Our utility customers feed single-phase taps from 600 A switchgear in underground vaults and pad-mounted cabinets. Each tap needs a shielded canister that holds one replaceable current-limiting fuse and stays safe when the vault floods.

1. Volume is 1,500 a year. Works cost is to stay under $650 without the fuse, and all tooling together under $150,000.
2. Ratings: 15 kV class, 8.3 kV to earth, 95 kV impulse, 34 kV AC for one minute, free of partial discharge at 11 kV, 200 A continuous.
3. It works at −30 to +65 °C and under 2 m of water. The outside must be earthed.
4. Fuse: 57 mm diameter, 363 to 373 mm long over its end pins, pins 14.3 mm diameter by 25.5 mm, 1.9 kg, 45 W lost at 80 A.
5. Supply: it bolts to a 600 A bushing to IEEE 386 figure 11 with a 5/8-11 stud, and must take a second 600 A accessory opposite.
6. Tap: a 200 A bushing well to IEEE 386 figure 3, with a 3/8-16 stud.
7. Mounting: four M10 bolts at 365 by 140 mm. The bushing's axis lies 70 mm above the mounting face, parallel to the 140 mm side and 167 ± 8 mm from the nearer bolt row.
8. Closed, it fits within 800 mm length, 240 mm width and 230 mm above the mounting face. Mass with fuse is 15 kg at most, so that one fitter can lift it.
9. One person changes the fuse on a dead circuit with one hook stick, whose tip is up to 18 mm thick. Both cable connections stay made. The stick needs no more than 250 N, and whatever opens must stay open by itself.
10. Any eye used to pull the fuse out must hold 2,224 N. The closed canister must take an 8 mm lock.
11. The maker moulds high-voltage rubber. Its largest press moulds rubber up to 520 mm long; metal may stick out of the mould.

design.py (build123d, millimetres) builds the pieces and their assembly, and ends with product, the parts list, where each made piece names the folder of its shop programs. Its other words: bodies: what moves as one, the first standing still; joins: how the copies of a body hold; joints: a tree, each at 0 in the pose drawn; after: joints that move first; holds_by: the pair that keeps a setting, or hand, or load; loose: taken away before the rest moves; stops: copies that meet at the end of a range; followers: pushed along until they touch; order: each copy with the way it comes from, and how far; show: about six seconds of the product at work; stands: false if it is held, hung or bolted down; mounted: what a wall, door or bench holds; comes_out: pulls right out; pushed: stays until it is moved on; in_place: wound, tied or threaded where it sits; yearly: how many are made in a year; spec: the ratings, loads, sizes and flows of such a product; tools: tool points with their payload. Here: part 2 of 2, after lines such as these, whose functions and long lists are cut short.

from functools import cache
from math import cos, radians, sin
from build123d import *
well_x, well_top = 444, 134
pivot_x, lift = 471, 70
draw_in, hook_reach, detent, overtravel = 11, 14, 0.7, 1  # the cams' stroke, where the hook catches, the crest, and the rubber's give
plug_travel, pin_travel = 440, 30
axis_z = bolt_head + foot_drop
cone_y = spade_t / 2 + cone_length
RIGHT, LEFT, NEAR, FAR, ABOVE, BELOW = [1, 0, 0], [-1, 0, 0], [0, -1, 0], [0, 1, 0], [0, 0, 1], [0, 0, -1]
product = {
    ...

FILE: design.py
    "show": [
        {"move": {"pin": pin_travel}, "seconds": 0.5},
        {"move": {"lever": lift / 4}, "seconds": 0.4},
        {"move": {"lever": lift / 2, "plug": draw_in}, "seconds": 0.4},  # the lobes push the plug off its taper
        {"move": {"lever": lift}, "seconds": 0.4},
        {"move": {"plug": plug_travel}, "seconds": 1.4},
        {"move": {"plug": draw_in + 1}, "seconds": 1.4},
        {"move": {"lever": lift / 2}, "seconds": 0.4},
        {"move": {"lever": lift / 4, "plug": 1}, "seconds": 0.4},  # the hooks draw it home
        {"move": {"lever": 0, "plug": 0}, "seconds": 0.4},
        {"move": {"pin": 0}, "seconds": 0.5},
    ],
    "stands": False,
    "mounted": ["Tee foot-1", "Mouth foot-1"],
    "spec": {
        # amps are the holder's, the loss is at the fuse's 80 A, the mass includes the fuse, and IP68 holds once tee and well are mated
        "volts": 8300, "amps": 200, "hz": 60, "ka": 50, "bil_kv": 95, "watts_lost": 45, "cooling": "AN", "ip": 68, "grams": 13000,
        "size": [717, 210, None],
        "work": [{"drive": "lever", "by": "arm", "out": "plug", "travel": draw_in, "newtons": 950}],  # closing, with taper and cams greased
        "loads": [{"on": "Plug cap-1", "newtons": 1300, "way": RIGHT}, {"joint": "lever", "newtons": 200},  # at the cam's crest; by the stick
                  {"on": "Pulling eye-1", "newtons": 2224, "way": RIGHT}],  # the 500 lbf of IEEE 386
        "swap": {"pull": RIGHT, "grip": "Pulling eye-1", "release": "lever", "live": False, "tools": True},
        # each cone runs through the tee's insulation into its insert; the well is the cavity of IEEE 386 figure 3, with no shank for a tank
        "mates": [*[[name, "elbow D", [0, way[1] * cone_y, axis_z], way] for name in ("Tee insulation-1", "Tee insert-1") for way in (NEAR, FAR)],
                  ["Spade lug-1", "lug M16"], ["Body insulation-1", "bushing well", [well_x, 0, axis_z + well_top], ABOVE], ["Well stud-1", "3/8-16"]],
    },
}
